**Kick-off: pastry glazing and decorating line with basket loader**

A bakery wants to finish its pastries without hand brushing and hand packing. The line coats them with hot apricot glaze, sets that coat with heat, decorates them with fondant and lays them in dispatch baskets. We build such lines to order for single bakeries, about ten a year, and each asks for a slightly different set of stations.

**Work**
- 2,000 pastries an hour, each up to 100 mm across, 35 mm high and 150 g.
- Twelve to a basket, in one layer, laid and not dropped.
- The bakery's own baskets: 600 x 400 x 75 mm, stacking at 70 mm, about 1 kg.
- One operator, working at the infeed end. Empty baskets for six minutes; room for five full ones.
- The apricot coat dry to the touch after one minute of heat.
- 70 litres each of apricot and fondant. Apricot at 80 °C within three hours of a cold start, and never scorched.

**Place**
- Floor 9 x 4.2 m, clear height 2.65 m.
- Pastries laid on at 0.75 to 0.95 m.
- Three-phase 400 V from 16 A sockets, air at 8 bar, drinking water.
- Hosed down daily. Glazing equipment goes to a wash bay, moved by two people: no unit over 200 kg empty.
- Hands kept from moving machinery; any stop button halts the whole line.

**Money and shop**
- Selling price about €140,000, so at most €85,000 for material, bought parts and labour.
- We are a stainless sheet-metal shop. Our press brake takes 3 m, and ten lines a year won't pay for moulds.

---

**What 2,000 an hour means**

Twelve pastries in a 600 x 400 basket make three rows of four. At 2,000 an hour a basket is due every 21.6 s. Four abreast with 5 mm gaps need 415 mm, so I make the belts 480 wide, the infeed's 510. The infeed belt has low cleats 295 mm apart, but for one double gap, with two rows between them. That is eight pastries per 295 mm, so the line runs at 250 x 0.295 / 60 = 1.2 m/min.

One belt through all stations would be simplest, but the stations want different belts. Glaze has to fall through, the heat would destroy polyurethane, and the loader needs a thin belt that turns round a small nose. One long frame couldn't be wheeled to a wash bay either. So I build separate modules on castors, latched together: infeed, apricot, tunnel and fondant, each 1,300 long, and an 1,100 mm loader. A bakery that wants other stations gets other modules on the same frame.

The frame is two folded rails of 3 mm stainless 304, 130 wide and 120 high (deeper on the loader's outside), on legs of 60 x 60 tube. Painted steel would be cheaper but wouldn't last under daily hosing. The rails open downward, so they drain, and they hide bearings and cables.

The main belts of all five modules use the same 0.12 kW worm gear motor, 18 N m at 35 rpm, on a 50 mm drum: up to π x 0.05 x 35 = 5.5 m/min. The loaded infeed belt weighs about 8 kg; at a friction of 0.3 that is 24 N, or 0.6 N m at the drum. The motor is far too strong, but one type means one spare and one mounting, which serves the price. An Oldham coupling takes up the error of a folded rail.

**Glaze that falls through, and comes back**

Both glazing modules carry 24 round cords of 5 mm at a pitch of 20. Surplus falls between them, acetal combs scrape their lower run, and a sloping tray returns what drips at the head drum. The tank stands directly below, and a chute brings in what falls behind it. Pump units standing wholly in front of the line would, with the same aisle, add 565 mm to the depth, which makes 4.35 m and breaks the 4.2 m limit. Under the line they fit between the legs with at least 14 mm a side, and they roll out into an aisle of 1.15 m, or 0.9 m past their hoses.

A heater in the tank would scorch sugar. I pump the glaze through a coil in a water bath instead, so the tank stays a plain folded tub that lifts out. The bath's heater is 9 kW, which draws 9,000 / (1.73 x 400) = 13 A, so each pump unit needs its own 16 A socket. The coil sets the pace: seven turns of 25 mm tube give 0.28 m². With 200 W/m²K and 3 kJ/kgK assumed, and the bath at 100 °C, 91 kg of glaze goes from 20 to 80 °C in about 113 minutes before losses.

Apricot is sprayed by two guns on a bridge. Fondant falls as a curtain from a trough whose gate opens from 0 to 12 mm, so its thickness is set by hand with two knobs.

**Heat for less than a minute**

The tunnel's hood is 852 long, which gives 42 s at line speed. If each coat holds 2 g of water, 4 kg an hour must evaporate, or 2.5 kW. I fit three 2 kW radiant elements. They draw 8.7 A and leave 7 A of the line's socket for eight motors that total 0.9 kW. The belt is stainless wire link, drawn by pins on its drum, and slides on five loose bars that are notched so they can grow. The hot liner hangs in slots for the same reason.

**Laying, not dropping**

With a fixed belt end above the basket, every row would fall about 90 mm to the floor. A robot would lay them gently but would eat the budget. I choose a shuttle: a short belt reaches into the basket, takes three rows from the transfer belt, then draws back while its belt runs forward at the same speed. The pastries stay where they are and the nose slides out from under them.

The nose is an 8 mm bar with a 1 mm belt. Two cams dip the frame as it goes out, so the nose sinks 74 mm and the belt's top ends 17 mm above the basket's floor. Drawn back, the frame ends about 30 mm beside the basket, so baskets can pass.

A rodless air cylinder moves it, cheaper than a servo axis. The moving part weighs about 30 kg; reaching 0.4 m/s in 0.1 s takes 120 N, and a 40 mm bore gives 754 N at 6 bar. Air speed varies, so the shuttle's belt follows an encoder on the cylinder.

**Baskets in, baskets out**

Six minutes need 17 baskets. In a row they would take 10 m, so I stack twenty in a tower behind the line. A platform takes the stack's weight, two catches open, the stack sinks one step, and the catches close under the next rim. Stack, platform and rods weigh about 27 kg, or 265 N, against 1,178 N from the 50 mm cylinder. The catches close by spring and the rod has a lock, so the stack stays up without air. Under the bars that carry the catches the frame alone would leave openings 55 mm high, and over the bars a hand could reach down to the catches. So two folded covers shut the openings, and sheet on three sides and the door's pane close the tower up to its head. At their ends the covers leave gaps of 10 mm, 99 mm from the catches; ISO 13857 asks for 80. Over 10 mm it asks for 100, so the drawing must allow those gaps no plus tolerance.

Two chains carry the basket under the shuttle and out to the front. Running straight on, with room for five full baskets, would take about 5.4 m of depth. A 90 degree curve turns the baskets alongside the line and brings them back towards the infeed, where the operator is. In the curve I set each rail 15 mm outside the line of the straight ones. Without that a basket would have 4 mm of play; now it has 34.

The 13 tapered rollers are linked by round belts. They fan out by 6.9 degrees, too much for a direct belt, so each link passes over an idler at half the angle. The last 3.8 m are plain rollers at a fall of 0.95 degrees, which saves a drive.

**Made by laser, brake and saw**

Ten a year means no moulds: sheet in three thicknesses (1.5, 3 and 8 mm), sawn tube, TIG welds and turned drums. Acetal strips and combs are cut from plate. The straight's rails exceed the 3 m brake, so I split them at 2,675 and join them with splice plates. Motors, bearings, nearly all rollers, valves and controls are bought.

Supply and stop chain run from box to box inside the rear rails, with a plug at each joint. An eye holds the cable 21 mm above the turning coupling. The shuttle motor's cable lies in an energy chain.

Frames are welded first, and the tunnel gets its hood. Drums slide in from the rail ends, then come motors, belts spliced in place, stations and wiring. The loader gets its shuttle, feed, tower and guard. The modules are latched, curve and straight bolted on, and the pump units rolled in last. For service, crumb trays pull out, tanks lift out, and hatches reach the pumps.

**Check against the brief**

- Output: to be tested. Basket feed 3.6 s and lift cycle 6.5 s make about 10 s, with the shuttle working during the lift cycle, against 21.6 s. Refills stop the line, so it must run faster between them.
- Pastry size: height met; 42 mm clear under the fondant plate, the lowest place. Crossing the joints between modules is to be tested: the drums' axes lie 64 mm apart there, so a 100 mm pastry dips about 4 mm, and much smaller ones would need a bridge.
- Twelve, laid gently: to be tested for the first two rows, missed for the last. The last row still steps down an estimated 46 mm, because the nose must climb over the rim. Lifting the basket's far side would take another cylinder and still leave about half the step, as this row lies at the near side, and the rows already laid might slide. Would you accept the step instead, if a trial shows that your pastries survive it?
- Empty baskets: met, 20 x 21.6 s = 7.2 minutes. But refilling opens the interlocked door, which stops the line, and the tower is a walk round to the back. That is the price of the compact layout.
- Five full baskets: met, six fit. Whether light baskets start rolling on so small a fall is to be tested; the stands can be reset.
- One operator at the infeed: met for laying on and taking off, missed for those refills. Can somebody else do them, or may the operator leave the infeed every seven minutes?
- Dry in a minute: to be tested.
- 70 litres: met, 79 up to the return hole.
- 80 °C in three hours without scorching: to be tested. The tank itself is unheated, so the glaze must keep circulating.
- Floor and height: met with the store door shut, 8.10 x 3.78 m and 2.37 m. Swung fully open, the door takes the depth to 4.23 m, so it needs a stop, which isn't in the model yet; at 140 degrees the depth would be about 4.16 m.
- Laying-on height: met, 862 mm.
- Supplies: met, with three 16 A sockets.
- 200 kg: to be weighed; I estimate 140 for a pump unit and up to 130 for a glazing module.
- Hosing: to be tested.
- Stop buttons: met for the five emergency stops, which are chained through safety relays. The red halt buttons on the fondant, tunnel and apricot boxes go only to their own controllers, and it isn't shown that they halt the whole line. They must join the chain, or the controllers must pass their signal on.
- Hands kept out: missed at the basket exit, in the curve and under the shuttle's guard. The exit is 160 mm high over the chains, and the shuttle passes 167 mm behind it; it needs a longer tunnel or a light curtain. Even a mouth lowered to 120 mm must lie 850 mm before the shuttle, so 683 mm further out, and the last 283 mm of that tunnel would run in the curve. A light curtain must let the baskets pass, and its place depends on how fast the shuttle stops, which has to be measured. In the curve a hand can reach the drive belts through the gaps of about 70 mm between the rollers, and also from below; these need covers that shut both ways in and still come off for a new belt. The guard's sheets end 560 mm above the floor, and beside the feed a hand can reach up from there to the shuttle; the guard needs a bottom sheet on both sides of the feed.
- Brake and moulds: met; longest fold 2,675 mm, no moulds.
- €85,000: not costed; material, bought parts and hours must be priced before release. The common module and motor, the air cylinders and the undriven straight serve it.

The model that follows doesn't yet show the missing protection for hands at the basket exit, the curve and the guard's underside, nor a stop for the store door, halt buttons that halt the whole line, or a gentler way down for the last row. We won't build the line until that protection, the door's stop and the halt buttons' circuit are drawn in and you have decided about the last row and about who refills the tower.

design.py (build123d, millimetres) builds the pieces and their assembly, and ends with product, the parts list, where each made piece names the folder of its shop programs. Its other words: bodies: what moves as one, the first standing still; joins: how the copies of a body hold; joints: a tree, each at 0 in the pose drawn; stops: copies that meet at the end of a range; couples: gears, screws, belts and cables; followers: pushed along until they touch; cables: drawn only; order: each copy with the way it comes from, and how far; show: about six seconds of the product at work; carries: the load of its use; yearly: how many are made in a year; spec: the ratings, loads, sizes and flows of such a product; drives: what moves each axis; tools: tool points with their payload. Part 1 of 7:

FILE: design.py
import functools
import math
from collections import defaultdict

from build123d import *


# Pastry finishing line. x runs along the line (pastries travel towards -x), y from the front rail to the rear.
THIN, SHEET, PLATE = 1.5, 3, 8  # the three thicknesses of stainless sheet
CLEAR_6, CLEAR_8, CLEAR_12, HEAD_HOLE = 6.6, 9, 13.5, 12  # clearance holes for M6, M8 and M12, and for a button head M6

# Belt modules
MODULE, WIDTH, TOP = 1300, 800, 900  # length, width, top of the rails
RAIL_W, RAIL_H = 130, 120
MID = WIDTH / 2
BETWEEN = WIDTH - 2 * RAIL_W
LEG, LEG_TOP, WALL = 60, 810, 2
LEG_Y = SHEET + LEG / 2
BRACE_W, BRACE_H = 40, 60
LOW_BRACE_Z, HIGH_BRACE_Z, REAR_BRACE_Z = 200, 570, 385
CASTOR_H, WHEEL_D, WHEEL_W, TRAIL = 128, 100, 32, 32
LOADER_L, SKIRT_Z = 1100, 460
START = {"loader": -LOADER_L, "fondant": 0, "tunnel": MODULE, "apricot": 2 * MODULE, "infeed": 3 * MODULE}
LEGS = {"loader": (195, 980), "fondant": (460, 1220), "tunnel": (125, 1180), "apricot": (410, 1220), "infeed": (55, 1110)}
LATCH_Z = 850
TRAY_Z, TRAY_H = 722, 22  # crumb trays
TRAY_SIZE = (LEGS["tunnel"][1] - LEGS["tunnel"][0] - LEG - 16, WIDTH - 20)

# Drums, bearings and gear motors
DRUM_D, DRUM_L, DRUM_Z, DRUM_X = 50, 532, 835, 32
LOADER_DRUM_X = 132
JOURNAL, JOURNAL_FIT, COLLAR_D = 20, 19.96, 25
STUB, DRIVE_STUB, COLLAR_L = 26, 60, 9
SHAFT_SLOT, TAKE_UP = 28, 14
BEARING_BOLTS, BEARING_W, BEARING_H, BEARING_FIT = 71, 55, 20, 0.012  # the ring is that tight on a k5 journal
KEY, KEY_L, KEY_DEPTH, HUB_KEYWAY = 6, 22, 3.5, 12.8  # DIN 6885 A on a shaft of 20
COUPLING_D, COUPLING_L, COUPLING_HUB, COUPLING_Y = 50, 70, 27, 703
CROWN, CROWN_L = 0.4, 130  # the ends of a drum fall by so much, which keeps a flat belt in the middle
PILOT_D, MOTOR_BOLTS = 40, ((-14, 46), (40, 46))
MOTOR_STUB = 61
LUG_W, LUG_H = 22, 30

# Belts
BELT_W, INFEED_W, BELT_T = 480, 510, 2
V_GUIDE_W, V_GUIDE_H, V_GROOVE_FLOOR, BED_GAP = 5, 3, 20.5, 8  # a profile K5 under the infeed belt keeps it clear of the side guides
BELT_TOP = DRUM_Z + DRUM_D / 2 + BELT_T
CORD_D, CORD_PITCH, CORDS, GROOVE_D = 5, 20, 24, 6
CLEAT_W, CLEAT_H, CLEAT_PITCH, CLEAT_X = 22, 4, 295, 325
WIRE_PITCH = 20
PINS, PIN_ROWS, PIN_D, PIN_L, PIN_PROUD, PIN_HOLE = 8, (-227, 227), 6, 12, 3, 11  # they draw the tunnel's belt by its cross wires, and steer it by its edge links, 2 beside them
PIN_SEAT = 5.98  # reamed H7, it grips a pin m6 by 0.012 to 0.032
BED_MARGIN = 75
BEARER_XS, BEARER_H = (300, 1000), 20  # under the infeed's beds
SKID_X, SKID_YS, SKID_H, SKID_NOTCH, CARRIER_XS = (65, 1225), (-236, -118, 0, 118, 236), 30, 8, (75, 1200)  # under the rows of links of the wire belt
CORD_RODS, ROD_D = (300, 720), 16

# Control boxes: width, depth, height of the front, slope of the roof, door height
BOX = {"small": (370, 180, 400, 15, 355), "large": (450, 210, 485, 25, 430), "tall": (380, 190, 570, 30, 505)}
DOOR_DEPTH, DOOR_EDGE, GASKET_T, FRAME_W, EAVE = 18, 6, 3, 42, 30
CORNER = 2 * THIN + 1  # the relief in each corner of a folded door or tray
POST_D, CABLE_HOLE = 48, 38
ENTRY_HOLE, ENTRY_R, ENTRY_PLACES = 40, 11.5, 6  # the cut-out M40 of a cable entry plate, and its ring of membranes
POST_Y = 715
DOUBLER_W, LINK_Y, LINK_Z, LINK_PLUG_X = 120, POST_Y + 8, 866, -100  # plates at both ends of a post; the cable from box to box, and its plug from the joint
LINK_EYE_D, LINK_EYE_X, LINK_EYE_Z = 12, (6, 36), 886  # an eye holds that cable up, clear of the coupling
# which box: size, middle along its module, underside, front, posts from the middle, lamp from the middle
BOX_AT = {"fondant": ("small", 565, 1155, 668, (0,), 0), "apricot": ("small", 565, 1155, 668, (0,), 0),
          "tunnel": ("large", 1175, 1010, 635, (-72,), 0), "infeed": ("large", 1005, 1010, 635, (-72, 72), -60)}
LOADER_BOX_AT, LOADER_POSTS, LOADER_POST_Y = (-1010, -300, 1140), (25, 160), 155
LOOP_HOLES, LOOP_HOLE = ((-170, 170), (-170, 120)), 10
PANEL_HOLE = 22.3  # IEC 60947-5-1
# what each door carries: device, from the middle, above the underside of the box
DOOR = {"small": [("stop", -76, 245), ("start", 0, 245), ("halt", 76, 245), ("speed", 0, 172), ("main", 0, 82)],
        "tunnel": [("stop", -74, 294), ("start", 0, 294), ("halt", 74, 294), ("start", -74, 221), ("speed", 0, 221), ("reset", 74, 221), ("main", 0, 128)],
        "infeed": [("start", 140, 330), ("main", 140, 245), ("start", 140, 158), ("stop", -80, 92), ("speed", 14, 92), ("reset", 106, 92), ("Stylus holder", -110, 240)],
        "loader": [("stop", -74, 328), ("start", 4, 328), ("start", 76, 328), ("speed", 4, 254), ("main", 4, 158)]}
LOCKS = {"small": (195,), "large": (66, 392), "tall": (60, 470)}
LOCK_X, SLEEVE_D = 31, 14  # from the left edge
SCREEN_AT, SCREEN_W, SCREEN_H = (-2, 235), 160, 125
DIN_W, DIN_H, DIN_L = 35, 7.5, 280  # EN 60715
EARTH_AT, LEGEND_RISE = (120, 50), 25
# the mounting rails of each box: height, and devices from the left
MAIN_ROW, SUPPLY_ROW, ROW_X = (235, ("Logic controller", "Safety relay", "Terminals", "Inverter")), (100, ("Circuit breaker", "Power supply")), 8
ROWS = {"small": (MAIN_ROW, SUPPLY_ROW), "infeed": (MAIN_ROW, SUPPLY_ROW),
        "tunnel": ((362, ("Circuit breaker", "Power supply", "Limiter", "Temperature controller")), MAIN_ROW, (100, ("Contactor", "Power controller"))),
        "loader": ((405, ("Inverter",) * 4), (230, ("Logic controller", "Extension", "Safety relay", "Terminals")), SUPPLY_ROW)}
WIRE_Y = 49  # the wires run in front of the devices
DOOR_Y, DOOR_Z = 0.5 - GASKET_T - DOOR_DEPTH, 4  # the door squeezes its gasket by 0.5

# Fittings of the modules
DRUM_KEY_Z = DRUM_L / 2 + COLLAR_L + DRIVE_STUB - 16
SET_SCREW_Z = 16
HANDLE_D, HANDLE_L, HANDLE_H, HANDLE_R = 10, 220, 40, 16
GRIP_D, GRIP_L, GRIP_H, GRIP_R = 8, 110, 32, 13
BOW_AT, BOW_L, BOW_H, BOW_R = (MODULE - 86, 32), 154, 48, 16  # on the infeed's front rail
DRIP_X, DRIP_FLOOR, DRIP_TOP, DRIP_DRAIN = (4, 600), (780, 745), 793, (22, 280)  # it falls from the head drum to a slot over the tank
SIDE_CHUTE_X, SIDE_CHUTE_LIP = (DRIP_X[1] + 2, 1100), (548, 748)  # its lip hangs over the tank
COMB_XS, COMB_SCREWS, COMB_SCREW_Z = (620, 1075), (-255, 255), 22  # over the tank, before and behind the station
STUD_D, STUD_H, STUDS = 12, 14, ((150, 110), (1220, 110), (330, 690), (1220, 690))  # on the rails of the fondant module
GUIDE_L, GUIDE_H, GUIDE_X, GUIDE_Z = 1150, 42, 75, 881
GUIDE_SCREWS = (125, 425, 725, 1025)
STATION_X, STATION_BOLTS, FOOT_Y = 917, 120, 60  # where bridge and curtain box are screwed to the rails
HOOD_CABLE_X = 60
HOOD_SWITCH_AT = (68, 105)
CAP_SCREWS = ((-40, -35), (-40, -85))  # from the top of the rail's end
SHELF_L, SHELF_W, SHELF_H, SHELF_Z, SHELF_X = 840, 480, 14, BELT_TOP - THIN, 5
SHELF_HOLE, SHELF_PITCH, BEAD_PITCH, BEAD_NOTCH = 6, 26, 30, 10  # its perforation, and the notches that bead its rims
SHELF_ROD_X, SHELF_ROD_D, STRUT_Y, STRUT_Z, STRUT_HEAD_Y = 255, 14, 45, 615, 182
RIB_Y, RIB_H, SHELF_BAR_L = 90, 32, 600  # under the shelf
SHELF_ROD_Z, SHELF_EYE_D = SHELF_Z - 19, 32

# Spray bridge and curtain box, in the coordinates of their modules
STATION_W, STATION_D = 80, 40
BRIDGE_KNEE, BRIDGE_RUN = 1205, 105
BRIDGE_MITRE = 22.5
BRIDGE_LEG, BRIDGE_BEAM = BRIDGE_KNEE - TOP - SHEET, WIDTH - 2 * FOOT_Y - 2 * BRIDGE_RUN
BRIDGE_SLANT = BRIDGE_RUN / math.sin(math.radians(2 * BRIDGE_MITRE))
HOSE_HOLE, HOSE_HOLES, FILTER_Z = 20, (1031, 1112), 1150
FILTER_BOLTS, RETURN_X = [(y, 26) for y in (-11, 11)], 10  # the return hose runs down inside the front leg, so far from its middle
SPRAY_X, SPRAY_Y, SPRAY_STEP, SPRAY_TOP = (640, 775, 1022, 1187), 110, 1000, 1185
SPRAY_WING = 1022  # the top of the hood's right wing
GUN_X, GUN_Y, GUN_HOLE = 852, 125, 36
GUN_RAIL_Z, GUN_RAIL_L, GUN_ARM_D, GUN_ARM_Z, CLAMP_W = 1250, 420, 12, 42, 32  # each gun hangs by its arm in a cross clamp, on a rail under the beam
CURTAIN_TOP, CURTAIN_Y = 1150, 145  # the curtain falls between the rails
CURTAIN_X, GATE_AT, GATE_SLOPE = (875, 1040), (968, 1015), 40
GATE_GAP, GATE_L, GATE_KNOBS = 12, 100, [(-78, y) for y in (-170, 170)]
CURTAIN_PIVOT, CURTAIN_SLOPE, PLATE_DROP, PLATE_SPAN = (949, 1053), 40, 105, (-105, 102)
PLATE_EDGE, PLATE_ARM, CURTAIN_RIM = 14, 22, 18
FEED_PIPE, PIPE_D = (1005, 1122), 25
FEED_HOLE, FEED_HOLES = 8, range(45, 520, 65)

# Heat tunnel, from the left end of its hood on the rails
HOOD_X, HOOD_L, HOOD_Y, HOOD_H, HOOD_KNEE = 83, 852, (20, 720), 212, (135, 136)
LINER_Y, LINER_H, LINER_FOOT, LINER_GAP, MOUTH_H = (140, 660), 165, 7, 3, 85
LINER_TABS, SLAB_T, SLAB_PINS = (200, 650), 25, [(x, 60) for x in (30, 300, 550, 820)]
HEATERS, HEATER_Z, HEATER_W, HEATER_L, COLD_END, PROBES = (180, 425, 670), 120, 60, 465, 40, (300, 550)
HEATER_BOLTS, PROBE_BOLTS, BLOCK_X = 92, 36, 80
HEATER_D, HOOK_W, HOOK_SEAM, HOOK_SEAT = 8.5, 15, 60, (-20, 12)  # the hook's seat, from the middle of a heater's bend
TERMINAL_X, TERMINAL_Z, TERMINAL_SCREWS = (40, 740), (95, 160), [(x, z) for x in (60, 390, 720) for z in (82, 173)]  # the opening in the hood's back
HINGES, HINGE_AT, HOOD_OPEN = (50, HOOD_L - 50), (740, 20), 80
HINGE_DOUBLER, HINGE_DOUBLER_L, HINGE_DOUBLER_Z = (60, 6), 100, 40  # flat bar inside the hood's back
GUSSET_W, GUSSET_H = 56, 105  # inside the rear rail, which carries the hinges
HOOD_HOLE, HOOD_HOLE_D = (701, 150), 24

# Pump units, from the middle of the front on the floor
UNIT_W, UNIT_D, UNIT_SKIRT, UNIT_KNEE, UNIT_TOP, UNIT_SLOPE = 660, 780, 110, 625, 740, 70
UNIT_AT = {"fondant": (842, -215, 0), "apricot": (3408, -215, 0)}
CHEEK_D, COVER_D, COVER_SCREWS = 110, 200, ((92, 210), (92, 600))
UNIT_CASTORS = [(x, y) for x in (-275, 265) for y in (48, UNIT_D - 48)]
BASE_Z = CASTOR_H + PLATE + SHEET
TANK_W, TANK_Z, TANK_OUTLET = 600, 460, (-150, 300)  # 80 litres under the return
PUMP_AT, PUMP_BOLTS = (-150, 520), ((-70, -105), (70, 105))
BATH_D, BATH_L, BATH_AT = 254, 380, (190, 270, 300)
COIL_D, COIL_WALL, COIL_R, COIL_PITCH, COIL_TURNS = 25, 2.5, 80, 30, 7  # DN 20, 0.3 m2
ELBOW_R, COIL_RUN, COIL_STUB, RETURN_BEND_R, GLAZE_HOSE = 38, 38, 25, 40, 28
BATH_BOLTS, HEATER_HOLE = [(x, z) for x in (-28, 28) for z in (-24, 24)], 46
RELIEF_AT, LEVEL_AT, COCK_AT, BATH_PROBES, DRAIN_AT = (0, 100), (-45, 70), (0, -105), ((0, 10), (-35, 10)), (290, 245)  # from the bath's middle; the drain in the base
HATCH_D, HATCH_BOLTS = 110, 144  # the heater is drawn out through it
SERVICE_Y, SERVICE_Z, SERVICE_LAP = (230, 680), (180, 425), 25  # an opening in each side, for pump, cocks and couplings
PANEL = [("keypad", -205), ("air switch", -38), ("gauge", 38), ("reset", 112), ("main", 200)]
PANEL_EXTRA = [("start", 285)]  # on the fondant unit only
OUTLET_AT, RETURN_AT, DUST_CAP_AT = (-262, 105), (240, 360), (275, 330)
TANK_RETURN = (250, 712)
REAR_INLETS = {"air": (-140, 400), "water": (-60, 400), "air out": (-250, 300)}
UNIT_PLUGS = {"supply": (-260, 400), "link": (-50, 260)}
SWITCH_PLATE_Y, SWITCH_HOLES = 190, {"air": (-225, 340), "glaze": (110, 223), "return": TANK_RETURN}
FAN_AT, FAN_W, FAN_T, FAN_HOLE, FAN_BOLTS, CLEAR_4 = (-264, 410), 92, 25, 88, 82.5, 4.5  # on the switch plate, beside the cabinet
AIR_SLOT, AIR_SLOT_L, AIR_SLOT_PITCH = 8, 62, 16  # room air enters by the base, under the cabinet, and leaves by the back, under the tank
AIR_IN, AIR_OUT = [(x, 70) for x in range(-200, 210, AIR_SLOT_PITCH)], [(x, 415) for x in range(-16, 310, AIR_SLOT_PITCH)]
CABINET_W, CABINET_Z, CABINET_D, CABINET_BOLTS = 400, (300, 600), 150, [(x, z) for x in (-165, 165) for z in (315, 585)]
BACK_ENTRIES, TOP_ENTRY = [(x, 340) for x in (-120, -20, 140)], (120, 100)
UNIT_ROW_X, UNIT_ROWS = -45, ((548, ("Terminals", "Circuit breaker", "Contactor", "Bath contactor")), (428, ("Power supply", "Logic controller", "Safety relay", "Limiter", "Temperature controller")))
BOARD_AT, BOARD_W, BOARD_H, BOARD_HOLES = (146, 500), 100, 70, [(x, y) for x in (-45, 45) for y in (-30, 30)]
BOARD_T, BOARD_R, STANDOFF_HOLE, STANDOFF_L = 1.6, 2, 4.2, 8
BOARD_PLUGS = {"controller": (-36, -28), "keypad": (35, 27)}  # the first pin of each

# Loader: guard, and the shuttle under it
GUARD_X, GUARD_Y, GUARD_Z, WINDOW_TOP = (-2040, -1060, -540), -25, (560, 1035), 760
GUARD_SCREWS, SPACER_D, GUARD_EDGE = ((-1080, 610), (-1080, 860)), 30, 25
VENT_D, VENT_PITCH, VENT_ROW = 14, 62, 29
PLUGS, PLUG_BOLTS = ((-835, 630), (-705, 625)), 96
SKIRT_SCREWS, AIR_INLET = (510, 690), (-745, 495)
SKIRT_HOLE, INLET_X, ROW_SENSOR_X, ROW_SENSOR_Z = (-800, 660), 620, -620, 876
AIR_UNIT_AT = (-500, 575)  # in the rear skirt
NOSE_BELT_T, NOSE_ROLLER_D, NOSE_AXLE_L = 1, 20, BETWEEN - 2 * SHEET  # both belts of the loader are thin, to pass their small noses
TRANSFER_NOSE, TRANSFER_SNUBS, NOSE_SCREWS = (-157, -42), ((-39, -4), (39, -11)), ((-105, 35), (-50, 35))  # from the transfer belt's head drum
NOSE_X, KNEE_X, TAIL_X, NOSE_D, SNUB_D, TAIL_D = -1245, -945, -560, 8, 25, 80
BLADE_L, BLADE_UNDER, BLADE_OVER = 200, 6, 10  # the slim end of its cheeks, from the middle of the nose bar
SHUTTLE_TOP, SHUTTLE_W, DROOP, SNUB_Z, MOTOR_FLATS = 798, 500, 19, 776, 14
CARRIAGE_X, CARRIAGE_W, CARRIAGE_Z, STROKE = (-620, -270), 450, 690, 400
PIVOT_X, PIVOT_Z, PIVOT_D, PIVOT_BUSH_D = -505, CARRIAGE_Z + PLATE + LUG_H / 2, 10, 12
PIVOT_Y, PIVOT_L = SHUTTLE_W / 2 - 1.5, 6  # the lugs' faces and the screws' shoulders leave the frame 1.2 of end play
CAM_ROLLER_D, CAM_STUD_D, CAM_ROLLER_AT = 22, 10, (-735, 697)
CAM_X, CAM_RAMP, CAM_DROP, CAM_FOOT, DIP = (-1160, -715), (-960, -790), 23, 620, 6  # the nose sinks 74, to 7 above the basket's floor
BUSH_XS, BUSH_BOLTS, BAR_D, BAR_TAP, BAR_Y, BAR_Z = (-585, -305), 50, 25, 20, 185, 665
SHUTTLE_TRAY_X, SHUTTLE_TRAY_W, SHUTTLE_TRAY_Z, TRAY_TABS = (-1030, -110), 470, HIGH_BRACE_Z + BRACE_H / 2, 110
SLIDER_X, SLIDER_BOLTS = -445, [(x, y) for x in (-50, 50) for y in (-44, 44)]
CYLINDER_X, RODLESS_SLOT = SLIDER_X - STROKE, 3  # its screws stand in slots
RODLESS_BOLTS, PORT_X = [(x, y) for x in (-135, STROKE + 135) for y in (-23, 23)], -135  # from the slider at full stroke
CARRIER_END_X, CARRIER_Y, CARRIER_RISE, TROUGH_X = -460, 94, 24, (-925, -110)  # the energy chain beside the shuttle
CHAIN_PITCH, TEETH, CHAIN_H = 12.7, 15, 11.8  # 08B-1
SPROCKET_R = CHAIN_PITCH / 2 / math.sin(math.pi / TEETH)
HUB_D, HUB_SCREW_Z = 42, 12
COMPACT_BOLTS = ((52, -22), (52, 22))

# Basket feed and tower
TRACK_X, TRACK_W, TRACK_TOP, ROLL_Z, DEEP_RAIL = -1485, 420, 615, 600, 105
TRACK_OUT = TRACK_W / 2 + SHEET
FEED_Y, LEAD_Y, FEED_SHAFTS, CHAIN_X = (-425, 1960), -366, (-245, 1882), 140
FEED_Z = ROLL_Z - CHAIN_H / 2 - SPROCKET_R
FEED_KEY_Z, FEED_STUB = TRACK_OUT + 60, 90
CHAIN_TAKE_UP, DROP_IN, JACK_X = 28, 42, TRACK_OUT + 10  # two links shorten the run by 12.7
JOINT_Z = (540, 577)  # the curve is bolted to feed and straight at these heights
TIES, TIE, TIE_Z, STRIP_Y, STRIP_T = (-120, 500, 1120, 1760), 40, 560, (-190, 1825), 20
RETURN_TIES, RETURN_STRIP_T = (-60, 560, 1180, 1700), 15  # under the chains' lower run
BASKET_GUIDE_Y, BASKET_GUIDE_Z, BASKET_GUIDE_T, BASKET_GUIDE_SCREWS = (-295, 1800), (580, 680), 8, [(y, 598) for y in (-45, 380, 780, 1250, 1650)]
GROWTH_SLOT = 8  # the long acetal guides and strips are screwed snug in slots, and slide there as they warm
SHORT_GUIDE_Y = -60  # the inner guide ends early, so that a basket can swing into the curve
FEED_HOOD_Y, FEED_HOOD_Z, FEED_HOOD_SCREWS = (828, 1111), (545, WINDOW_TOP), ((870, 560), (1060, 560))
LIFT_GUARD_Z, LIFT_GUARD_SCREWS, APRON_TOP = (540, 825), [(y, z) for y in (-296, 296) for z in (600, 790)], 945
DRIVE_COVER_Y, DRIVE_COVER_SCREWS, PANE_T = FEED_Y[1] + 2, [(x, 560) for x in (-200, 200)], 4
FRAME_TUBE, FRAME_Z, FEED_LEG_Y, POST_BEAM = 40, 340, -170, (-320, 1152)
TRESTLE_Y, TRESTLE_X, TRESTLE_TOP = POST_BEAM[0] + LEG / 2, TRACK_OUT + FRAME_TUBE, FRAME_Z - FRAME_TUBE / 2  # the feed's front legs, under the curve's motor
TOWER_Y, TOWER_Z, TOWER_POST, TOWER_GAP, TOWER_LEG_TOP = 1460, (700, 2365), (60, 40), 616, 820
TOWER_HEAD, CATCH_BAR = (70, 40), (50, 40)  # the tubes of its head bars and catch bars
TOWER_DOOR_Z, TOWER_BAR_Z, DOOR_TUBE, DOOR_UPRIGHTS = 830, 1235, (25, 80), (-310.5, 294.5)
TOWER_DOOR_TOP = TOWER_Z[1] - 20
BASKET_L, BASKET_W, BASKET_H, BASKET_STEP, BASKETS, BROWN = 600, 399, 75, 70, 20, (11, 17)
BASKET_R, WEDGE_Y, DOOR_SWITCH_Z, DOOR_OPEN = 25, 266, 885, 150
BASKET_RUN = TOWER_Y - BASKET_L / 2 - FEED_Y[0]  # until the curve takes it over
STACK_Z, RIM_Z, CATCH_BAR_Z, CATCH_STROKE, CATCH_BOLTS = 890, 65, 1025, 25, 56
LIFT_Z, LIFT_STROKE, LIFT_RODS, PLATFORM_Z, CYLINDER_BOLTS = 502, 300, 170, 582, 46.5  # ISO 15552, 50 bore
BOSS_D, BOSS_Z, LIFT_ROD_L, LIFT_BUSH_D = 36, LIFT_Z + 47, 410, 24
ROD_LOCK_L = 67
VALVES_Y, VALVE_BOLTS = 280, 480
SOCKET_Z, CONDUIT_Z, STORE_SENSOR_Z, SENSOR_RAIL = 885, 410, 1180, (8, 230, 20, 12)
STORE_SENSOR_X = TRACK_OUT - TOWER_POST[0] - 12
BASKET_SENSOR_AT = (125, 665)  # it sees the closed rim at the leading end of a basket that has reached the filling place

# Curve, straight and stands
CURVE_R, CURVE_ROLLERS, HEAD_D, HEAD_L, HEAD_GROOVES = 940, 13, 42, 75, (25, 59)  # the heads' ends and grooves, from the line of the inner straights
CURVE_AT = (TRACK_X + TRACK_W / 2 + CURVE_R, FEED_Y[0], 0)
CURVE_EASE = 15  # each rail stands so far outside the line of the straights, which gives a basket 34 of play in the bend
CURVE_IN, CURVE_OUT = CURVE_R - CURVE_EASE, CURVE_R + TRACK_W + CURVE_EASE
CURVE_W = CURVE_OUT - CURVE_IN
CURVE_STEP, CURVE_TILT = 90 / CURVE_ROLLERS, math.degrees(math.atan(HEAD_D / 2 / CURVE_IN))
IDLER_Z, IDLER_SPAN, IDLER_AXLE_D, IDLER_STUD_L = 534, (30, 84), 12, 12  # under and between the heads; the pulley's ends from the inner rail
CURVE_STANDS, LIP_W, FLANGE_W = (6, 83), (16, 14), 27
CURVE_BOLTS = (CURVE_R + TRACK_W - 15, CURVE_R + 15)  # the radii at which it is bolted to feed and straight
STRAIGHT, STRAIGHT_H, FALL = (2675, 1160), 60, 0.95
ROLLER_D, ROLLER_X, ROLLER_PITCH, ROLLERS, ROLLER_Z = 32, 42, 112.3, 34, 29
TIE_RODS, TIE_ROD_Z, SPLICE_BOLTS = (213, 996, 1786, 2573, 3131), 15, (-22, 15, 97, 143, 235)
TIE_ROD_D, TIE_ROD_TAP, STANDS = 12, 14, (95, 2060, 3735)
HEAD_W, HEAD_H, PIVOT_DROP, BOLT_PITCH, HEAD_SWING = 145, 105, 85, 30, 35
STAND_LEG, STAND_BRACES = (30, 425), (135, 335)
FOOT_TUBE, FOOT_LEG, FOOT_SLOT, FOOT_SLOT_W = 35, 260, (30, 210), 10

X, Y, Z = Vector(1, 0, 0), Vector(0, 1, 0), Vector(0, 0, 1)
CUT = Mode.SUBTRACT
STAINLESS = "stainless steel 304"
pieces = {}


def made(name, material=STAINLESS, finish="stainless steel", **more):
    """Enters a piece that the shop makes in the list of pieces."""
    def enter(make):
        pieces[name] = {"folder": make.__name__[len("make_"):], "material": material, "finish": finish, **more}
        return functools.cache(make)
    return enter


def bought(name, article, material=None, finish="stainless steel", grams=None, **more):
    """Enters a standard part, or one part of a unit that is sold as such."""
    def enter(make):
        pieces[name] = {"bought": article, "finish": finish, **({"material": material} if material else {}), **({"grams": grams} if grams else {}), **more}
        return functools.cache(make)
    return enter


def thread(d, pitch, start, end, male=False):
    return {"male": male, "d": d, "pitch": pitch, "from": list(start), "to": list(end)}


def sin(degrees):
    return math.sin(math.radians(degrees))


def cos(degrees):
    return math.cos(math.radians(degrees))


def tan(degrees):
    return math.tan(math.radians(degrees))


def at_x(x):
    return Plane.YZ.offset(x)


def at_y(y):
    return Plane.XZ.offset(-y)


def at_z(z):
    return Plane.XY.offset(z)


def block(xs, ys, zs, mode=Mode.ADD, r=0, along=Axis.Z):
    """Feature: a block between two values of x, y and z; r rounds its edges along one axis."""
    with BuildPart() as lump:
        with Locations(tuple(sum(span) / 2 for span in (xs, ys, zs))):
            Box(*(abs(b - a) for a, b in (xs, ys, zs)))
        if r:
            fillet(lump.edges().filter_by(along), r)
    add(lump.part, mode=mode)


def barrel(d, start, end, mode=Mode.ADD):
    """Feature: a round boss or bore from one point to another."""
    way = Vector(end) - Vector(start)
    add(Solid.make_cylinder(d / 2, way.length, Plane(origin=start, z_dir=way)), mode=mode)


def pierce(plane, spots, d, reach, length=0, angle=0):
    """Feature: holes, or slots of that length between centres, which reach so far to each side of the plane."""
    if length:
        with BuildSketch(plane) as slots:
            with Locations(*spots):
                SlotCenterToCenter(length, d, rotation=angle)
        extrude(slots.sketch, amount=reach, both=True, mode=CUT)
    else:
        with Locations(*(plane * Pos(u, v) for u, v in spots)):
            Cylinder(d / 2, 2 * reach, mode=CUT)


def outline(plane, corners, r=0, holes=(), d=0):
    """Sketch: a polygon with rounded corners and a field of holes."""
    if sum(a[0] * b[1] - a[1] * b[0] for a, b in zip(corners, [*corners[1:], corners[0]])) < 0:
        corners = corners[::-1]
    with BuildSketch() as flat:
        Polygon(*corners, align=None)
        if r:
            fillet(flat.vertices(), r)
    return plane * Face(flat.face().outer_wire(), [Wire.make_circle(d / 2, Plane((u, v, 0))) for u, v in holes])


def rectangle(u0, u1, v0, v1):
    return [(u0, v0), (u1, v0), (u1, v1), (u0, v1)]


def folded(plane, corners, t):
    """Sketch: the section of a folded sheet. The corners lie on one face, the metal to their left; bends have an inside radius of t."""
    points = [Vector(c) for c in corners]
    ways = [(b - a).normalized() for a, b in zip(points, points[1:])]
    left = [Z.cross(w) for w in ways]
    across = [left[0], *((a + b) / (1 + a.dot(b)) for a, b in zip(left, left[1:])), left[-1]]
    other = [p + n * t for p, n in zip(points, across)]
    with BuildSketch() as section:
        add(outline(Plane.XY, [(p.X, p.Y) for p in points + other[::-1]]))
        for k in range(1, len(points) - 1):
            outside, inside = (points[k], other[k]) if ways[k - 1].cross(ways[k]).Z > 0 else (other[k], points[k])
            fillet(section.vertices().sort_by_distance(inside)[0], t)
            fillet(section.vertices().sort_by_distance(outside)[0], 2 * t)
    return plane * section.face()


def lathed(profile):
    """Feature: a profile of (radius, z), revolved about z."""
    revolve(outline(Plane.XZ, profile), Axis.Z)


def box_tube(w, h, length, wall=WALL):
    """A length of box tube along z, w along x."""
    with BuildPart() as tube:
        with BuildSketch():
            RectangleRounded(w, h, 2 * wall)
            RectangleRounded(w - 2 * wall, h - 2 * wall, wall, mode=CUT)
        extrude(amount=length)
    return tube.part


def screw_seats(zs, way, size):
    """Feature: holes for M6 in the wall of a tube that lies toward way, and for the screws' heads in the other."""
    for z in zs:
        barrel(CLEAR_6, (0, 0, z), way * size + Z * z, CUT)
        barrel(HEAD_HOLE, (0, 0, z), way * -size + Z * z, CUT)


def round_bar(d, length, wall=0):
    """A length of round bar or tube along z."""
    with BuildPart() as bar:
        with BuildSketch():
            Circle(d / 2)
            if wall:
                Circle(d / 2 - wall, mode=CUT)
        extrude(amount=length)
    return bar.part


def flat_plate(corners, t, r=0, holes=(), d=0):
    """A cut plate on z = 0."""
    with BuildPart() as plate:
        extrude(outline(Plane.XY, corners, r, holes, d), amount=t)
    return plate.part


def bent_rod(d, corners, r, wall=0):
    """Rod or tube, bent round those corners on a centre-line radius r."""
    with BuildPart() as rod:
        with BuildLine() as middle:
            FilletPolyline(*corners, radius=r)
        with BuildSketch(Plane(origin=corners[0], z_dir=Vector(corners[1]) - Vector(corners[0]))):
            Circle(d / 2)
            if wall:
                Circle(d / 2 - wall, mode=CUT)
        sweep(path=middle.wire())
    return rod.part


def loop(centres, r0, r1, t):
    """Sketch: an endless belt of thickness t round a wheel at the origin and one along x."""
    a = math.degrees(math.asin((r0 - r1) / centres))
    with BuildSketch() as band:
        for extra, mode in ((t, Mode.ADD), (0, CUT)):
            p, q = Vector(sin(a), cos(a)) * (r0 + extra), Vector(sin(a), cos(a)) * (r1 + extra) + X * centres
            with BuildLine():
                Line(p, q)
                ThreePointArc(q, (centres + r1 + extra, 0), (q.X, -q.Y))
                Line((q.X, -q.Y), (p.X, -p.Y))
                ThreePointArc((p.X, -p.Y), (-r0 - extra, 0), p)
            make_face(mode=mode)
    return band.face()


def flat_belt(centres, r0, r1, width=BELT_W):
    with BuildPart() as belt:
        extrude(loop(centres, r0, r1, BELT_T), amount=width / 2, both=True)
    return belt.part


def round_belt(centres, r):
    """An endless cord; r is the radius of its middle on both wheels."""
    with BuildPart() as cord:
        with BuildLine() as middle:
            Line((0, r), (centres, r))
            ThreePointArc((centres, r), (centres + r, 0), (centres, -r))
            Line((centres, -r), (0, -r))
            ThreePointArc((0, -r), (-r, 0), (0, r))
        with BuildSketch(Plane(origin=(0, r, 0), z_dir=X)):
            Circle(CORD_D / 2)
        sweep(path=middle.wire())
    return cord.part


def keyway(z, length=KEY_L):
    """Feature: a keyway in a shaft of 20 along z, on its +x side."""
    pierce(at_x(JOURNAL / 2), [(0, z)], KEY, KEY_DEPTH, length - KEY, 90)


def keyed_bore(z0, z1):
    """Feature: a bore of 20 along z, with its keyway towards +x."""
    barrel(JOURNAL, (0, 0, z0), (0, 0, z1), CUT)
    block((0, HUB_KEYWAY), (-KEY / 2, KEY / 2), (z0, z1), CUT)


def hexagon(af, z0, z1, mode=Mode.ADD):
    with BuildSketch(at_z(z0)) as flats:
        RegularPolygon(af / 2, 6, major_radius=False)
    extrude(flats.sketch, amount=z1 - z0, mode=mode)


# ---------------------------------------------------------------- Screws, all A2 stainless; those in a drive or on a moving part that have no lock nut go in with thread lock

def hex_bolt(d, length):
    af, head = {6: (10, 4), 8: (13, 5.3)}[d]
    with BuildPart() as bolt:
        hexagon(af, 0, head)
        barrel(d, (0, 0, 0), (0, 0, -length))
    return bolt.part


def button_screw(d, length):
    across, head, key = {6: (10.5, 3.3, 4), 8: (14, 4.4, 5)}[d]
    with BuildPart() as screw:
        lathed([(0, -length), (d / 2, -length), (d / 2, 0), (across / 2, 0), (across / 2, 0.3 * head), (0.3 * across, head), (0, head)])
        hexagon(key, 0.4 * head, head, CUT)
    return screw.part


@bought("Button screw M6x10", "ISO7380 M6x10", STAINLESS)
def make_button_screw_m6x10():
    return button_screw(6, 10)


@bought("Button screw M6x12", "ISO7380 M6x12", STAINLESS)
def make_button_screw_m6x12():
    return button_screw(6, 12)


@bought("Button screw M6x16", "ISO7380 M6x16", STAINLESS)
def make_button_screw_m6x16():
    return button_screw(6, 16)


@bought("Button screw M6x20", "ISO7380 M6x20", STAINLESS)
def make_button_screw_m6x20():
    return button_screw(6, 20)


@bought("Button screw M8x12", "ISO7380 M8x12", STAINLESS)
def make_button_screw_m8x12():
    return button_screw(8, 12)


@bought("Bolt M6x12", "ISO4017 M6x12", STAINLESS)
def make_bolt_m6x12():
    return hex_bolt(6, 12)


@bought("Bolt M6x16", "ISO4017 M6x16", STAINLESS)
def make_bolt_m6x16():
    return hex_bolt(6, 16)


@bought("Bolt M6x20", "ISO4017 M6x20", STAINLESS)
def make_bolt_m6x20():
    return hex_bolt(6, 20)


@bought("Bolt M6x60", "ISO4017 M6x60", STAINLESS)
def make_bolt_m6x60():
    return hex_bolt(6, 60)


@bought("Bolt M8x16", "ISO4017 M8x16", STAINLESS)
def make_bolt_m8x16():
    return hex_bolt(8, 16)


@bought("Bolt M8x20", "ISO4017 M8x20", STAINLESS)
def make_bolt_m8x20():
    return hex_bolt(8, 20)


@bought("Bolt M8x40", "ISO4017 M8x40", STAINLESS)
def make_bolt_m8x40():
    return hex_bolt(8, 40)


@bought("Bolt M8x100", "ISO4017 M8x100", STAINLESS)
def make_bolt_m8x100():
    return hex_bolt(8, 100)


def nut(d, af, height, collar_d=0, collar=(0, 0)):
    with BuildPart() as part:
        hexagon(af, 0, height)
        if collar_d:
            barrel(collar_d, (0, 0, collar[0]), (0, 0, collar[1]))
        barrel(d, (0, 0, 0), (0, 0, 2 * height), CUT)
    return part.part


@bought("Lock nut", "ISO7040 M6", STAINLESS)
def make_lock_nut():
    return nut(6, 10, 5.2, 9.4, (5, 7))


@bought("Weld nut", "flanged weld nut ISO 21670 M6, stainless", STAINLESS, grams=5, threads=[thread(6, 1, (0, 0, 0), (0, 0, 7))])
def make_weld_nut():
    return nut(6, 10, 7, 18.5, (0, 2))


@bought("Stem nut", "flanged weld nut ISO 21670 M12, stainless", STAINLESS, grams=29, threads=[thread(12, 1.75, (0, 0, 0), (0, 0, 13))])
def make_stem_nut():
    return nut(12, 18, 13, 30.5, (0, 3))


@bought("Rod nut", "ISO4035 M16x1.5", STAINLESS)
def make_rod_nut():
    return nut(16, 24, 8)


@bought("Earth stud", "weld-on earth stud M6, stainless, with nut and serrated washer", STAINLESS, grams=7)
def make_earth_stud():
    with BuildPart() as stud:
        barrel(12, (0, 0, 0), (0, 0, 4))
        hexagon(10, 4, 9)
        barrel(6, (0, 0, 0), (0, 0, 12))
    return stud.part


@bought("Drive pin", "ISO2338 6x12", STAINLESS)
def make_drive_pin():
    return round_bar(PIN_D, PIN_L)


@bought("Set screw", "ISO4026 M6x10", STAINLESS)
def make_set_screw():
    with BuildPart() as screw:
        barrel(6, (0, 0, 0), (0, 0, -10))
        hexagon(3, -3, 0, CUT)
    return screw.part


@bought("Key", "parallel key DIN6885 A 6 x 6 x 22, stainless", STAINLESS, grams=6)
def make_key():
    with BuildPart() as key:
        with BuildSketch(at_x(JOURNAL / 2 - KEY_DEPTH)):
            SlotOverall(KEY_L, KEY, rotation=90)
        extrude(amount=KEY)
    return key.part


# ---------------------------------------------------------------- Belt modules

def rail(side, length=MODULE, drop=RAIL_H, drum_x=DRUM_X, cable_holes=(), top=(), outside=(), inside=()):
    """A side rail with its outer face on y = 0 and its top on z = 0. side: 1 in front, -1 at the rear."""
    corners = [(side * RAIL_W, -RAIL_H), (side * RAIL_W, 0), (0, 0), (0, -drop)]
    inner, outer, z = at_y(side * (RAIL_W - SHEET / 2)), at_y(side * SHEET / 2), DRUM_Z - TOP
    bolts = (z - BEARING_BOLTS / 2, z + BEARING_BOLTS / 2)
    with BuildPart() as part:
        extrude(folded(at_x(0), corners[::side], SHEET), amount=length, dir=X)
        pierce(inner, [(0, z)], SHAFT_SLOT, SHEET, 2 * drum_x)  # the drums slide in from the ends
        pierce(inner, [(length, z)], SHAFT_SLOT, SHEET, 2 * DRUM_X + TAKE_UP)
        pierce(inner, [(drum_x, b) for b in bolts], CLEAR_6, SHEET)
        pierce(inner, [(length - DRUM_X, b) for b in bolts], CLEAR_6, SHEET, TAKE_UP)
        if side < 0:
            pierce(outer, [(drum_x, z)], PILOT_D + 0.4, SHEET)  # pilot of the gear motor
            pierce(outer, [(drum_x + u, z + v) for u, v in MOTOR_BOLTS], CLEAR_6, SHEET)
        if cable_holes:
            pierce(at_z(0), [(x, side * (WIDTH - POST_Y)) for x in cable_holes], CABLE_HOLE, SHEET + 1)
        if top:
            pierce(at_z(0), [(x, side * y) for x, y in top], CLEAR_6, SHEET + 1)
        for wall, spots in ((outer, outside), (inner, inside)):
            if spots:
                pierce(wall, spots, CLEAR_6, SHEET)
    return part.part


def post_xs(module):
    return [BOX_AT[module][1] + x for x in BOX_AT[module][4]]


def station_screws(x):
    return [(x + u, FOOT_Y) for u in (-STATION_BOLTS / 2, STATION_BOLTS / 2)]


@made("Front rail")
def make_front_rail():
    return rail(1, top=[HOOD_SWITCH_AT])


@made("Glazer front rail")
def make_glazer_front_rail():
    with BuildPart() as part:
        add(rail(1, top=station_screws(STATION_X)))
        pierce(at_z(0), [(STATION_X + RETURN_X, FOOT_Y)], HOSE_HOLE, SHEET + 1)  # under the station's foot
    return part.part


@made("Glazer rear rail")
def make_glazer_rear_rail():
    return rail(-1, cable_holes=post_xs("fondant"), top=station_screws(STATION_X))


@made("Tunnel rear rail")
def make_tunnel_rear_rail():
    return rail(-1, cable_holes=[*post_xs("tunnel"), HOOD_CABLE_X])


def infeed_rail(side, cable_holes=(), inlet=()):
    return rail(side, cable_holes=cable_holes, outside=[*((MODULE + x, z) for x, z in CAP_SCREWS), *inlet], inside=[(GUIDE_X + x, GUIDE_Z - TOP) for x in GUIDE_SCREWS])


@made("Infeed rear rail")
def make_infeed_rear_rail():
    with BuildPart() as part:
        add(infeed_rail(-1, post_xs("infeed"), [(INLET_X + u, -RAIL_H / 2) for u in (-PLUG_BOLTS / 2, PLUG_BOLTS / 2)]))
        pierce(at_y(0), [(INLET_X, -RAIL_H / 2)], CABLE_HOLE, 2 * SHEET)  # behind the supply plug
    return part.part


@made("Infeed front rail")
def make_infeed_front_rail():
    with BuildPart() as part:
        add(infeed_rail(1))
        pierce(at_z(0), [BOW_AT], LOOP_HOLE, 2 * SHEET)
    return part.part


def loader_rail(side, openings, screws=()):
    with BuildPart() as part:
        add(rail(side, LOADER_L, TOP - SKIRT_Z, LOADER_DRUM_X, outside=[(x + LOADER_L, z - TOP) for x, z in screws], inside=[(LOADER_DRUM_X + u, DRUM_Z + v - TOP) for u, v in (*NOSE_SCREWS, TRANSFER_SNUBS[1])]))
        pierce(at_y(0), [(x, z - TOP) for x in LEGS["loader"] for z in SKIRT_SCREWS], CLEAR_6, 2 * SHEET)
        pierce(at_y(0), [(x + LOADER_L, z - TOP) for x, z in openings], CABLE_HOLE, 2 * SHEET)  # for cables
        if side > 0:
            pierce(at_y(0), [(AIR_INLET[0] + LOADER_L, AIR_INLET[1] - TOP)], CABLE_HOLE, 2 * SHEET)
            pierce(at_y(RAIL_W), [(ROW_SENSOR_X + LOADER_L, ROW_SENSOR_Z - TOP)], CLEAR_8, 2 * SHEET)  # the sensor looks across, 14 over the belt
        else:
            pierce(at_y(0), [(AIR_UNIT_AT[0] + LOADER_L, AIR_UNIT_AT[1] - TOP)], PANEL_HOLE, 2 * SHEET)
    return part.part


@made("Loader front rail")
def make_loader_front_rail():
    return loader_rail(1, PLUGS, [(x, z + v) for x, z in PLUGS for v in (-PLUG_BOLTS / 2, PLUG_BOLTS / 2)])


@made("Loader rear rail")
def make_loader_rear_rail():
    return loader_rail(-1, [SKIRT_HOLE])


@made("Skirt end")
def make_skirt_end():
    return flat_plate(rectangle(SHEET, RAIL_W, SKIRT_Z, TOP - RAIL_H), SHEET, 1)


@made("Loader end")
def make_loader_end():
    """It lies against the right brace and shuts the shuttle in, up to 5 under the transfer belt"""
    leg, web, low, top = MID - LEG_Y - LEG / 2, BETWEEN / 2 - 2, TOP - RAIL_H - 2, DRUM_Z - DRUM_D / 2 - BELT_T - 5
    half = [(leg, HIGH_BRACE_Z), (leg, low), (web, low), (web, top)]
    return flat_plate([*half, *((-y, z) for y, z in half[::-1])], THIN, 1)


@made("Nose cheek")
def make_nose_cheek():
    """Two of them carry the transfer belt's nose down to the shuttle; the origin is the head drum's axis"""
    (x, z), (snub_x, snub_z), (screw_x, screw_z), web = TRANSFER_NOSE, TRANSFER_SNUBS[0], NOSE_SCREWS[0], 11
    corners = [(x - web, z - web), (x + web, z - web), (snub_x + web, snub_z - web), (snub_x + web, screw_z + web), (screw_x - web, screw_z + web), (x - web, z + web)]
    return flat_plate(corners, SHEET, 6, [TRANSFER_NOSE, TRANSFER_SNUBS[0], *NOSE_SCREWS], CLEAR_6)


@made("Rail stud")
def make_rail_stud():
    return round_bar(STUD_D, STUD_H)


@made("Rail end")
def make_rail_end():
    with BuildPart() as cap:
        extrude(folded(at_z(2 - RAIL_H / 2), [(-65, -SHEET), (2 * SHEET, -SHEET), (2 * SHEET, RAIL_W)], SHEET), amount=RAIL_H - 4)
        pierce(at_y(0), [(x, z + RAIL_H / 2) for x, z in CAP_SCREWS], CLEAR_6, 2 * SHEET)
    return cap.part


@made("Leg")
def make_leg():
    return box_tube(LEG, LEG, LEG_TOP - CASTOR_H - PLATE)


@made("Loader leg")
def make_loader_leg():
    with BuildPart() as leg:
        add(box_tube(LEG, LEG, LEG_TOP - CASTOR_H - PLATE, SHEET))
        pierce(at_y(-LEG / 2), [(0, z - CASTOR_H - PLATE) for z in SKIRT_SCREWS], CLEAR_6, 2 * SHEET)
    return leg.part


@made("Skirt strip")
def make_skirt_strip():
    return flat_plate(rectangle(-12, 12, SKIRT_SCREWS[0] - 15, LEG_TOP), PLATE, 2, [(0, z) for z in SKIRT_SCREWS], 6)  # tapped M6, inside the leg

@made("Rail doubler")
def make_rail_doubler():
    front = WIDTH - RAIL_W + 2 * SHEET - POST_Y
    return flat_plate(rectangle(-DOUBLER_W / 2, DOUBLER_W / 2, front, front + RAIL_W - 4 * SHEET), PLATE, 2, [(0, 0)], POST_D - 2 * WALL)  # under a post


@made("Rail gusset")
def make_rail_gusset():
    """On the side of each rear leg of the tunnel: it keeps the hood's hinges from twisting the open rail. The origin is the rail's inner corner"""
    clip = 2 * SHEET
    return flat_plate([(-GUSSET_W, -GUSSET_H), (0, -GUSSET_H), (0, -clip), (-clip, 0), (-GUSSET_W, 0)], SHEET, 1)


@made("Foot plate")
def make_foot_plate():
    return flat_plate(rectangle(-LEG / 2, LEG / 2, -LEG / 2, LEG / 2), PLATE, 2 * WALL, [(0, 0)], CLEAR_12)


@made("Cross brace")
def make_cross_brace():
    return box_tube(BRACE_W, BRACE_H, WIDTH - 2 * LEG_Y - LEG)


def rear_brace(module):
    return box_tube(BRACE_W, BRACE_H, LEGS[module][1] - LEGS[module][0] - LEG)


@made("Long brace")
def make_long_brace():
    return rear_brace("tunnel")


@made("Fondant brace")
def make_fondant_brace():
    return rear_brace("fondant")


@made("Apricot brace")
def make_apricot_brace():
    return rear_brace("apricot")


@made("Loader brace")
def make_loader_brace():
    return rear_brace("loader")


@made("Lug")
def make_lug():
    return flat_plate(rectangle(-10, LUG_W - 10, -LUG_H / 2, LUG_H / 2), PLATE, 1, [(0, 0)], 8)  # tapped M8


@made("Sensor lug")
def make_sensor_lug():
    return flat_plate(rectangle(-10, LUG_W - 10, -LUG_H / 2, LUG_H / 2), PLATE, 1, [(0, 0)], 8)  # tapped M8 x 1


BED_L, BED_W, BED_H = MODULE - 2 * BED_MARGIN, (BETWEEN - BED_GAP) / 2, 20


@made("Bed")
def make_bed():
    """The infeed belt slides on two of these, flanges down, and its V-guide runs between them"""
    return pan(BED_L, BED_W, BED_H, THIN)


@made("Bed bearer")
def make_bed_bearer():
    """From rail to rail, between the belt's runs: the inner flanges of both beds lie on it"""
    return flat_plate(rectangle(-BETWEEN / 2, BETWEEN / 2, -BEARER_H, 0), PLATE, 1)


@made("Loader bed")
def make_loader_bed():
    """The sheet that the transfer belt slides on, between the rails"""
    length = LOADER_L - LOADER_DRUM_X + DRUM_X - 2 * BED_MARGIN
    with BuildPart() as part:
        extrude(folded(at_y(-BETWEEN / 2), [(length, -BED_H), (length, 0), (0, 0), (0, -BED_H)], THIN), amount=BETWEEN, dir=Y)
    return part.part


@made("Skid bar")
def make_skid_bar():
    """The hot wire belt slides on five of these, and crumbs fall between them. The narrow notch places it, and it grows in the wide one"""
    top = BELT_TOP - BELT_T
    with BuildPart() as bar:
        add(flat_plate(rectangle(*SKID_X, top - SKID_H, top), SHEET, 3))
        for x, play in zip(CARRIER_XS, (0.3, 9)):
            block((x - play, x + SHEET + play), (top - SKID_H, top - SKID_H + SKID_NOTCH), (0, SHEET), CUT)
    return bar.part


@made("Skid carrier")
def make_skid_carrier():
    """Between the rails, outside the hood"""
    seat = BELT_TOP - BELT_T - SKID_H + SKID_NOTCH
    with BuildPart() as carrier:
        add(flat_plate(rectangle(-BETWEEN / 2, BETWEEN / 2, seat - 23, seat + 12), SHEET, 1))
        for y in SKID_YS:
            block((y - SHEET / 2 - 0.3, y + SHEET / 2 + 0.3), (seat, seat + 12), (0, SHEET), CUT)
    return carrier.part


@made("Cord rod")
def make_cord_rod():
    return round_bar(ROD_D, BETWEEN)


@made("Tray slide")
def make_tray_slide():
    with BuildPart() as slide:
        extrude(folded(at_y(0), [(0, 25), (0, -SHEET), (30, -SHEET)], SHEET), amount=WIDTH - 2 * SHEET, dir=Y)
    return slide.part


def pan(w, h, depth, t):
    """A tray on z = 0, w along x, with four flanges folded up and a relief in each corner."""
    with BuildPart() as part:
        for plane, way, span, other in ((at_y(-h / 2 + 2 * t + 1), Y, w, h), (at_x(-w / 2 + 2 * t + 1), X, h, w)):
            extrude(folded(plane, [(-span / 2, depth), (-span / 2, 0), (span / 2, 0), (span / 2, depth)], t), amount=other - 4 * t - 2, dir=way)
    return part.part


@made("Crumb tray")
def make_crumb_tray():
    return pan(*TRAY_SIZE, TRAY_H, THIN)


@made("Corner filler")
def make_corner_filler():
    """Square bar that is TIG welded into the relief of a door or tray and closes it"""
    with BuildPart() as filler:
        with BuildSketch():
            Rectangle(CORNER, CORNER)
        extrude(amount=DOOR_DEPTH)
    return filler.part


def bow(d, length, height, r):
    return bent_rod(d, [(-length / 2, 0, 0), (-length / 2, 0, height), (length / 2, 0, height), (length / 2, 0, 0)], r)


@made("Handle")
def make_handle():
    return bow(HANDLE_D, HANDLE_L, HANDLE_H, HANDLE_R)


@made("Handle pad")
def make_handle_pad():
    return round_bar(PIPE_D, SHEET)


@made("Drip tray")
def make_drip_tray():
    """What falls from the cords and the head drum runs down it and back into the tank. It is hosed down in place"""
    (left, right), width, (drain_w, drain_l) = DRIP_X, BETWEEN - 2 * THIN, DRIP_DRAIN
    with BuildPart() as tray:
        extrude(folded(at_y(-width / 2), [(left, DRIP_TOP), *zip(DRIP_X, DRIP_FLOOR), (right, DRIP_TOP)], THIN), amount=width, dir=Y)
        fall = Vector(right - left, 0, DRIP_FLOOR[1] - DRIP_FLOOR[0])
        pierce(Plane(origin=(right, 0, DRIP_FLOOR[1]), x_dir=fall, z_dir=fall.cross(Y)), [(-drain_w, 0)], drain_w, SHEET, drain_l, 90)
    return tray.part


@made("Drip tray side")
def make_drip_tray_side():
    return flat_plate([(DRIP_X[0], DRIP_TOP), *zip(DRIP_X, DRIP_FLOOR), (DRIP_X[1], DRIP_TOP)], THIN, 3)


@made("Side chute")
def make_side_chute():
    """The tank ends short of the rear rail: this brings the rest of the width into it"""
    y, z = WIDTH - RAIL_W + SHEET, TOP - RAIL_H
    with BuildPart() as chute:
        extrude(folded(at_x(SIDE_CHUTE_X[0]), [(y, z + 20), (y, z - SHEET), SIDE_CHUTE_LIP], THIN), amount=SIDE_CHUTE_X[1] - SIDE_CHUTE_X[0], dir=X)
    return chute.part


@made("Scraper comb", "acetal (POM)", "white plastic")
def make_scraper_comb():
    """It straddles the lower run of the cords, which lies on y = 0"""
    with BuildPart() as comb:
        extrude(outline(Plane.XY, rectangle(2 - BETWEEN / 2, BETWEEN / 2 - 2, -8, 38), 2, [(y, COMB_SCREW_Z) for y in COMB_SCREWS], CLEAR_6), amount=PLATE)
        pierce(at_z(0), [(y, -10) for y in cord_ys()], GROOVE_D, PLATE, 20, 90)
    return comb.part


def drum_profile(d=DRUM_D, length=DRUM_L, collar=COLLAR_L, stub=STUB, drive_stub=DRIVE_STUB, crown=0):
    """Half the section of a drum about z, from the short journal to the driven one."""
    half, seat, c = length / 2, length / 2 + collar, COLLAR_D / 2

    def end(long):
        j = JOURNAL_FIT / 2 if long > stub else JOURNAL / 2
        step = [(JOURNAL / 2, seat + stub), (j, seat + stub + 0.5)] if long > stub else []
        return [*[(d / 2, half - CROWN_L)] * bool(crown), (d / 2 - crown, half - 1), (d / 2 - crown - 1, half), (c, half), (c, seat), (JOURNAL / 2, seat), *step, (j, seat + long - 1), (j - 1, seat + long), (0, seat + long)]

    return [*((r, -z) for r, z in end(stub)[::-1]), *end(drive_stub)]


def cord_ys():
    return [(k - (CORDS - 1) / 2) * CORD_PITCH for k in range(CORDS)]


def grooves(zs, floor):
    """Feature: round grooves for cords in a drum about z."""
    with BuildSketch(Plane.XZ) as section:
        with Locations(*((floor + GROOVE_D, z) for z in zs)):
            SlotCenterToCenter(GROOVE_D, GROOVE_D)
    revolve(section.sketch.faces(), Axis.Z, mode=CUT)


@made("Plain drum")
def make_plain_drum():
    with BuildPart() as drum:
        lathed(drum_profile(crown=CROWN))
        keyway(DRUM_KEY_Z)
    return drum.part


def pin_spots():
    """Where each pin stands on the drum, and the way that it points."""
    ways = [Vector(cos(k * 360 / PINS), sin(k * 360 / PINS)) for k in range(PINS)]
    return [(way * DRUM_D / 2 + Z * z, way) for z in PIN_ROWS for way in ways]


@made("Pin drum")
def make_pin_drum():
    with BuildPart() as drum:
        lathed(drum_profile())
        keyway(DRUM_KEY_Z)
        for spot, way in pin_spots():
            barrel(PIN_SEAT, spot + way, spot - way * PIN_HOLE, CUT)  # reamed
    return drum.part


@made("Infeed drum")
def make_infeed_drum():
    with BuildPart() as drum:
        lathed(drum_profile())
        grooves([0], V_GROOVE_FLOOR)
        keyway(DRUM_KEY_Z)
    return drum.part


@made("Cord drum")
def make_cord_drum():
    with BuildPart() as drum:
        lathed(drum_profile())
        grooves(cord_ys(), (DRUM_D - CORD_D) / 2)
        keyway(DRUM_KEY_Z)
    return drum.part


OLDHAM = "Oldham coupling 50 x 70, stainless hubs, acetal disc, bores 20 with keyway 6, 30 N m, takes up 3 mm and 0.5 degrees"


def tenon(turn, z0, z1, play=0, mode=Mode.ADD):
    """Feature: the tenon of an Oldham hub, or its slot in the disc."""
    with BuildSketch(at_z(z0)) as bar:
        Rectangle(2 * COUPLING_D, 10 + play, rotation=turn)
        Circle(COUPLING_D / 2 + play, mode=Mode.INTERSECT)
        Circle(HUB_KEYWAY + 1 - play, mode=CUT)
    extrude(bar.sketch, amount=z1 - z0, mode=mode)


@bought("Coupling", OLDHAM, STAINLESS, "bright steel", 350, threads=[thread(6, 1, (-COUPLING_D / 2, 0, SET_SCREW_Z), (-JOURNAL / 2, 0, SET_SCREW_Z))])
def make_coupling():
    """One hub on the drum and one on the gear motor; the disc slides between them, and the folded rail needn't be true"""
    with BuildPart() as hub:
        barrel(COUPLING_D, (0, 0, 0), (0, 0, COUPLING_HUB))
        tenon(45, COUPLING_HUB, COUPLING_HUB + 7)
        keyed_bore(0, COUPLING_HUB)
        barrel(6, (0, 0, SET_SCREW_Z), (-COUPLING_D, 0, SET_SCREW_Z), CUT)
    return hub.part


@bought("Coupling disc", OLDHAM, "acetal (POM)", "black plastic", 25)
def make_coupling_disc():
    low, high = COUPLING_HUB, COUPLING_L - COUPLING_HUB
    with BuildPart() as disc:
        lathed(rectangle(HUB_KEYWAY + 1, COUPLING_D / 2, low, high))
        tenon(45, low, low + 7.1, 0.05, CUT)
        tenon(-45, high - 7.1, high, 0.05, CUT)
    return disc.part


BEARING = "flanged ball bearing unit, stainless, sealed, shaft 20, with clamping collar, 2 x M6 at 71"


@bought("Bearing housing", BEARING, STAINLESS, grams=210, threads=[thread(6, 1, (0, y, 0), (0, y, 11)) for y in (-BEARING_BOLTS / 2, BEARING_BOLTS / 2)])
def make_bearing_housing():
    with BuildPart() as housing:
        with BuildSketch():
            SlotCenterToCenter(BEARING_BOLTS, 19, rotation=90)
            Ellipse(20, 38)
        extrude(amount=11)
        barrel(BEARING_W, (0, 0, 0), (0, 0, BEARING_H))
        race = [(0, 0), (14.1, 0), (14.1, 6), (17.1, 6), (17.1, 14), (14.1, 14), (14.1, BEARING_H), (0, BEARING_H)]
        revolve(outline(Plane.XZ, race), Axis.Z, mode=CUT)
        pierce(at_z(0), [(0, -BEARING_BOLTS / 2), (0, BEARING_BOLTS / 2)], 6, 12)
    return housing.part


@bought("Bearing ring", BEARING, "stainless steel 420", "bright steel", 70)
def make_bearing_ring():
    bore = (JOURNAL - BEARING_FIT) / 2
    with BuildPart() as ring:
        lathed([(bore, 2), (14.05, 2), (14.05, 6.05), (17.05, 6.05), (17.05, 13.95), (14.05, 13.95), (14.05, 21), (16, 21), (16, 27), (bore, 27)])
    return ring.part


BELT_MOTOR = "worm gear motor 400 V three-phase 0.12 kW, 40:1, 35 rpm, 18 N m, IP66, flange, keyed shaft 20"
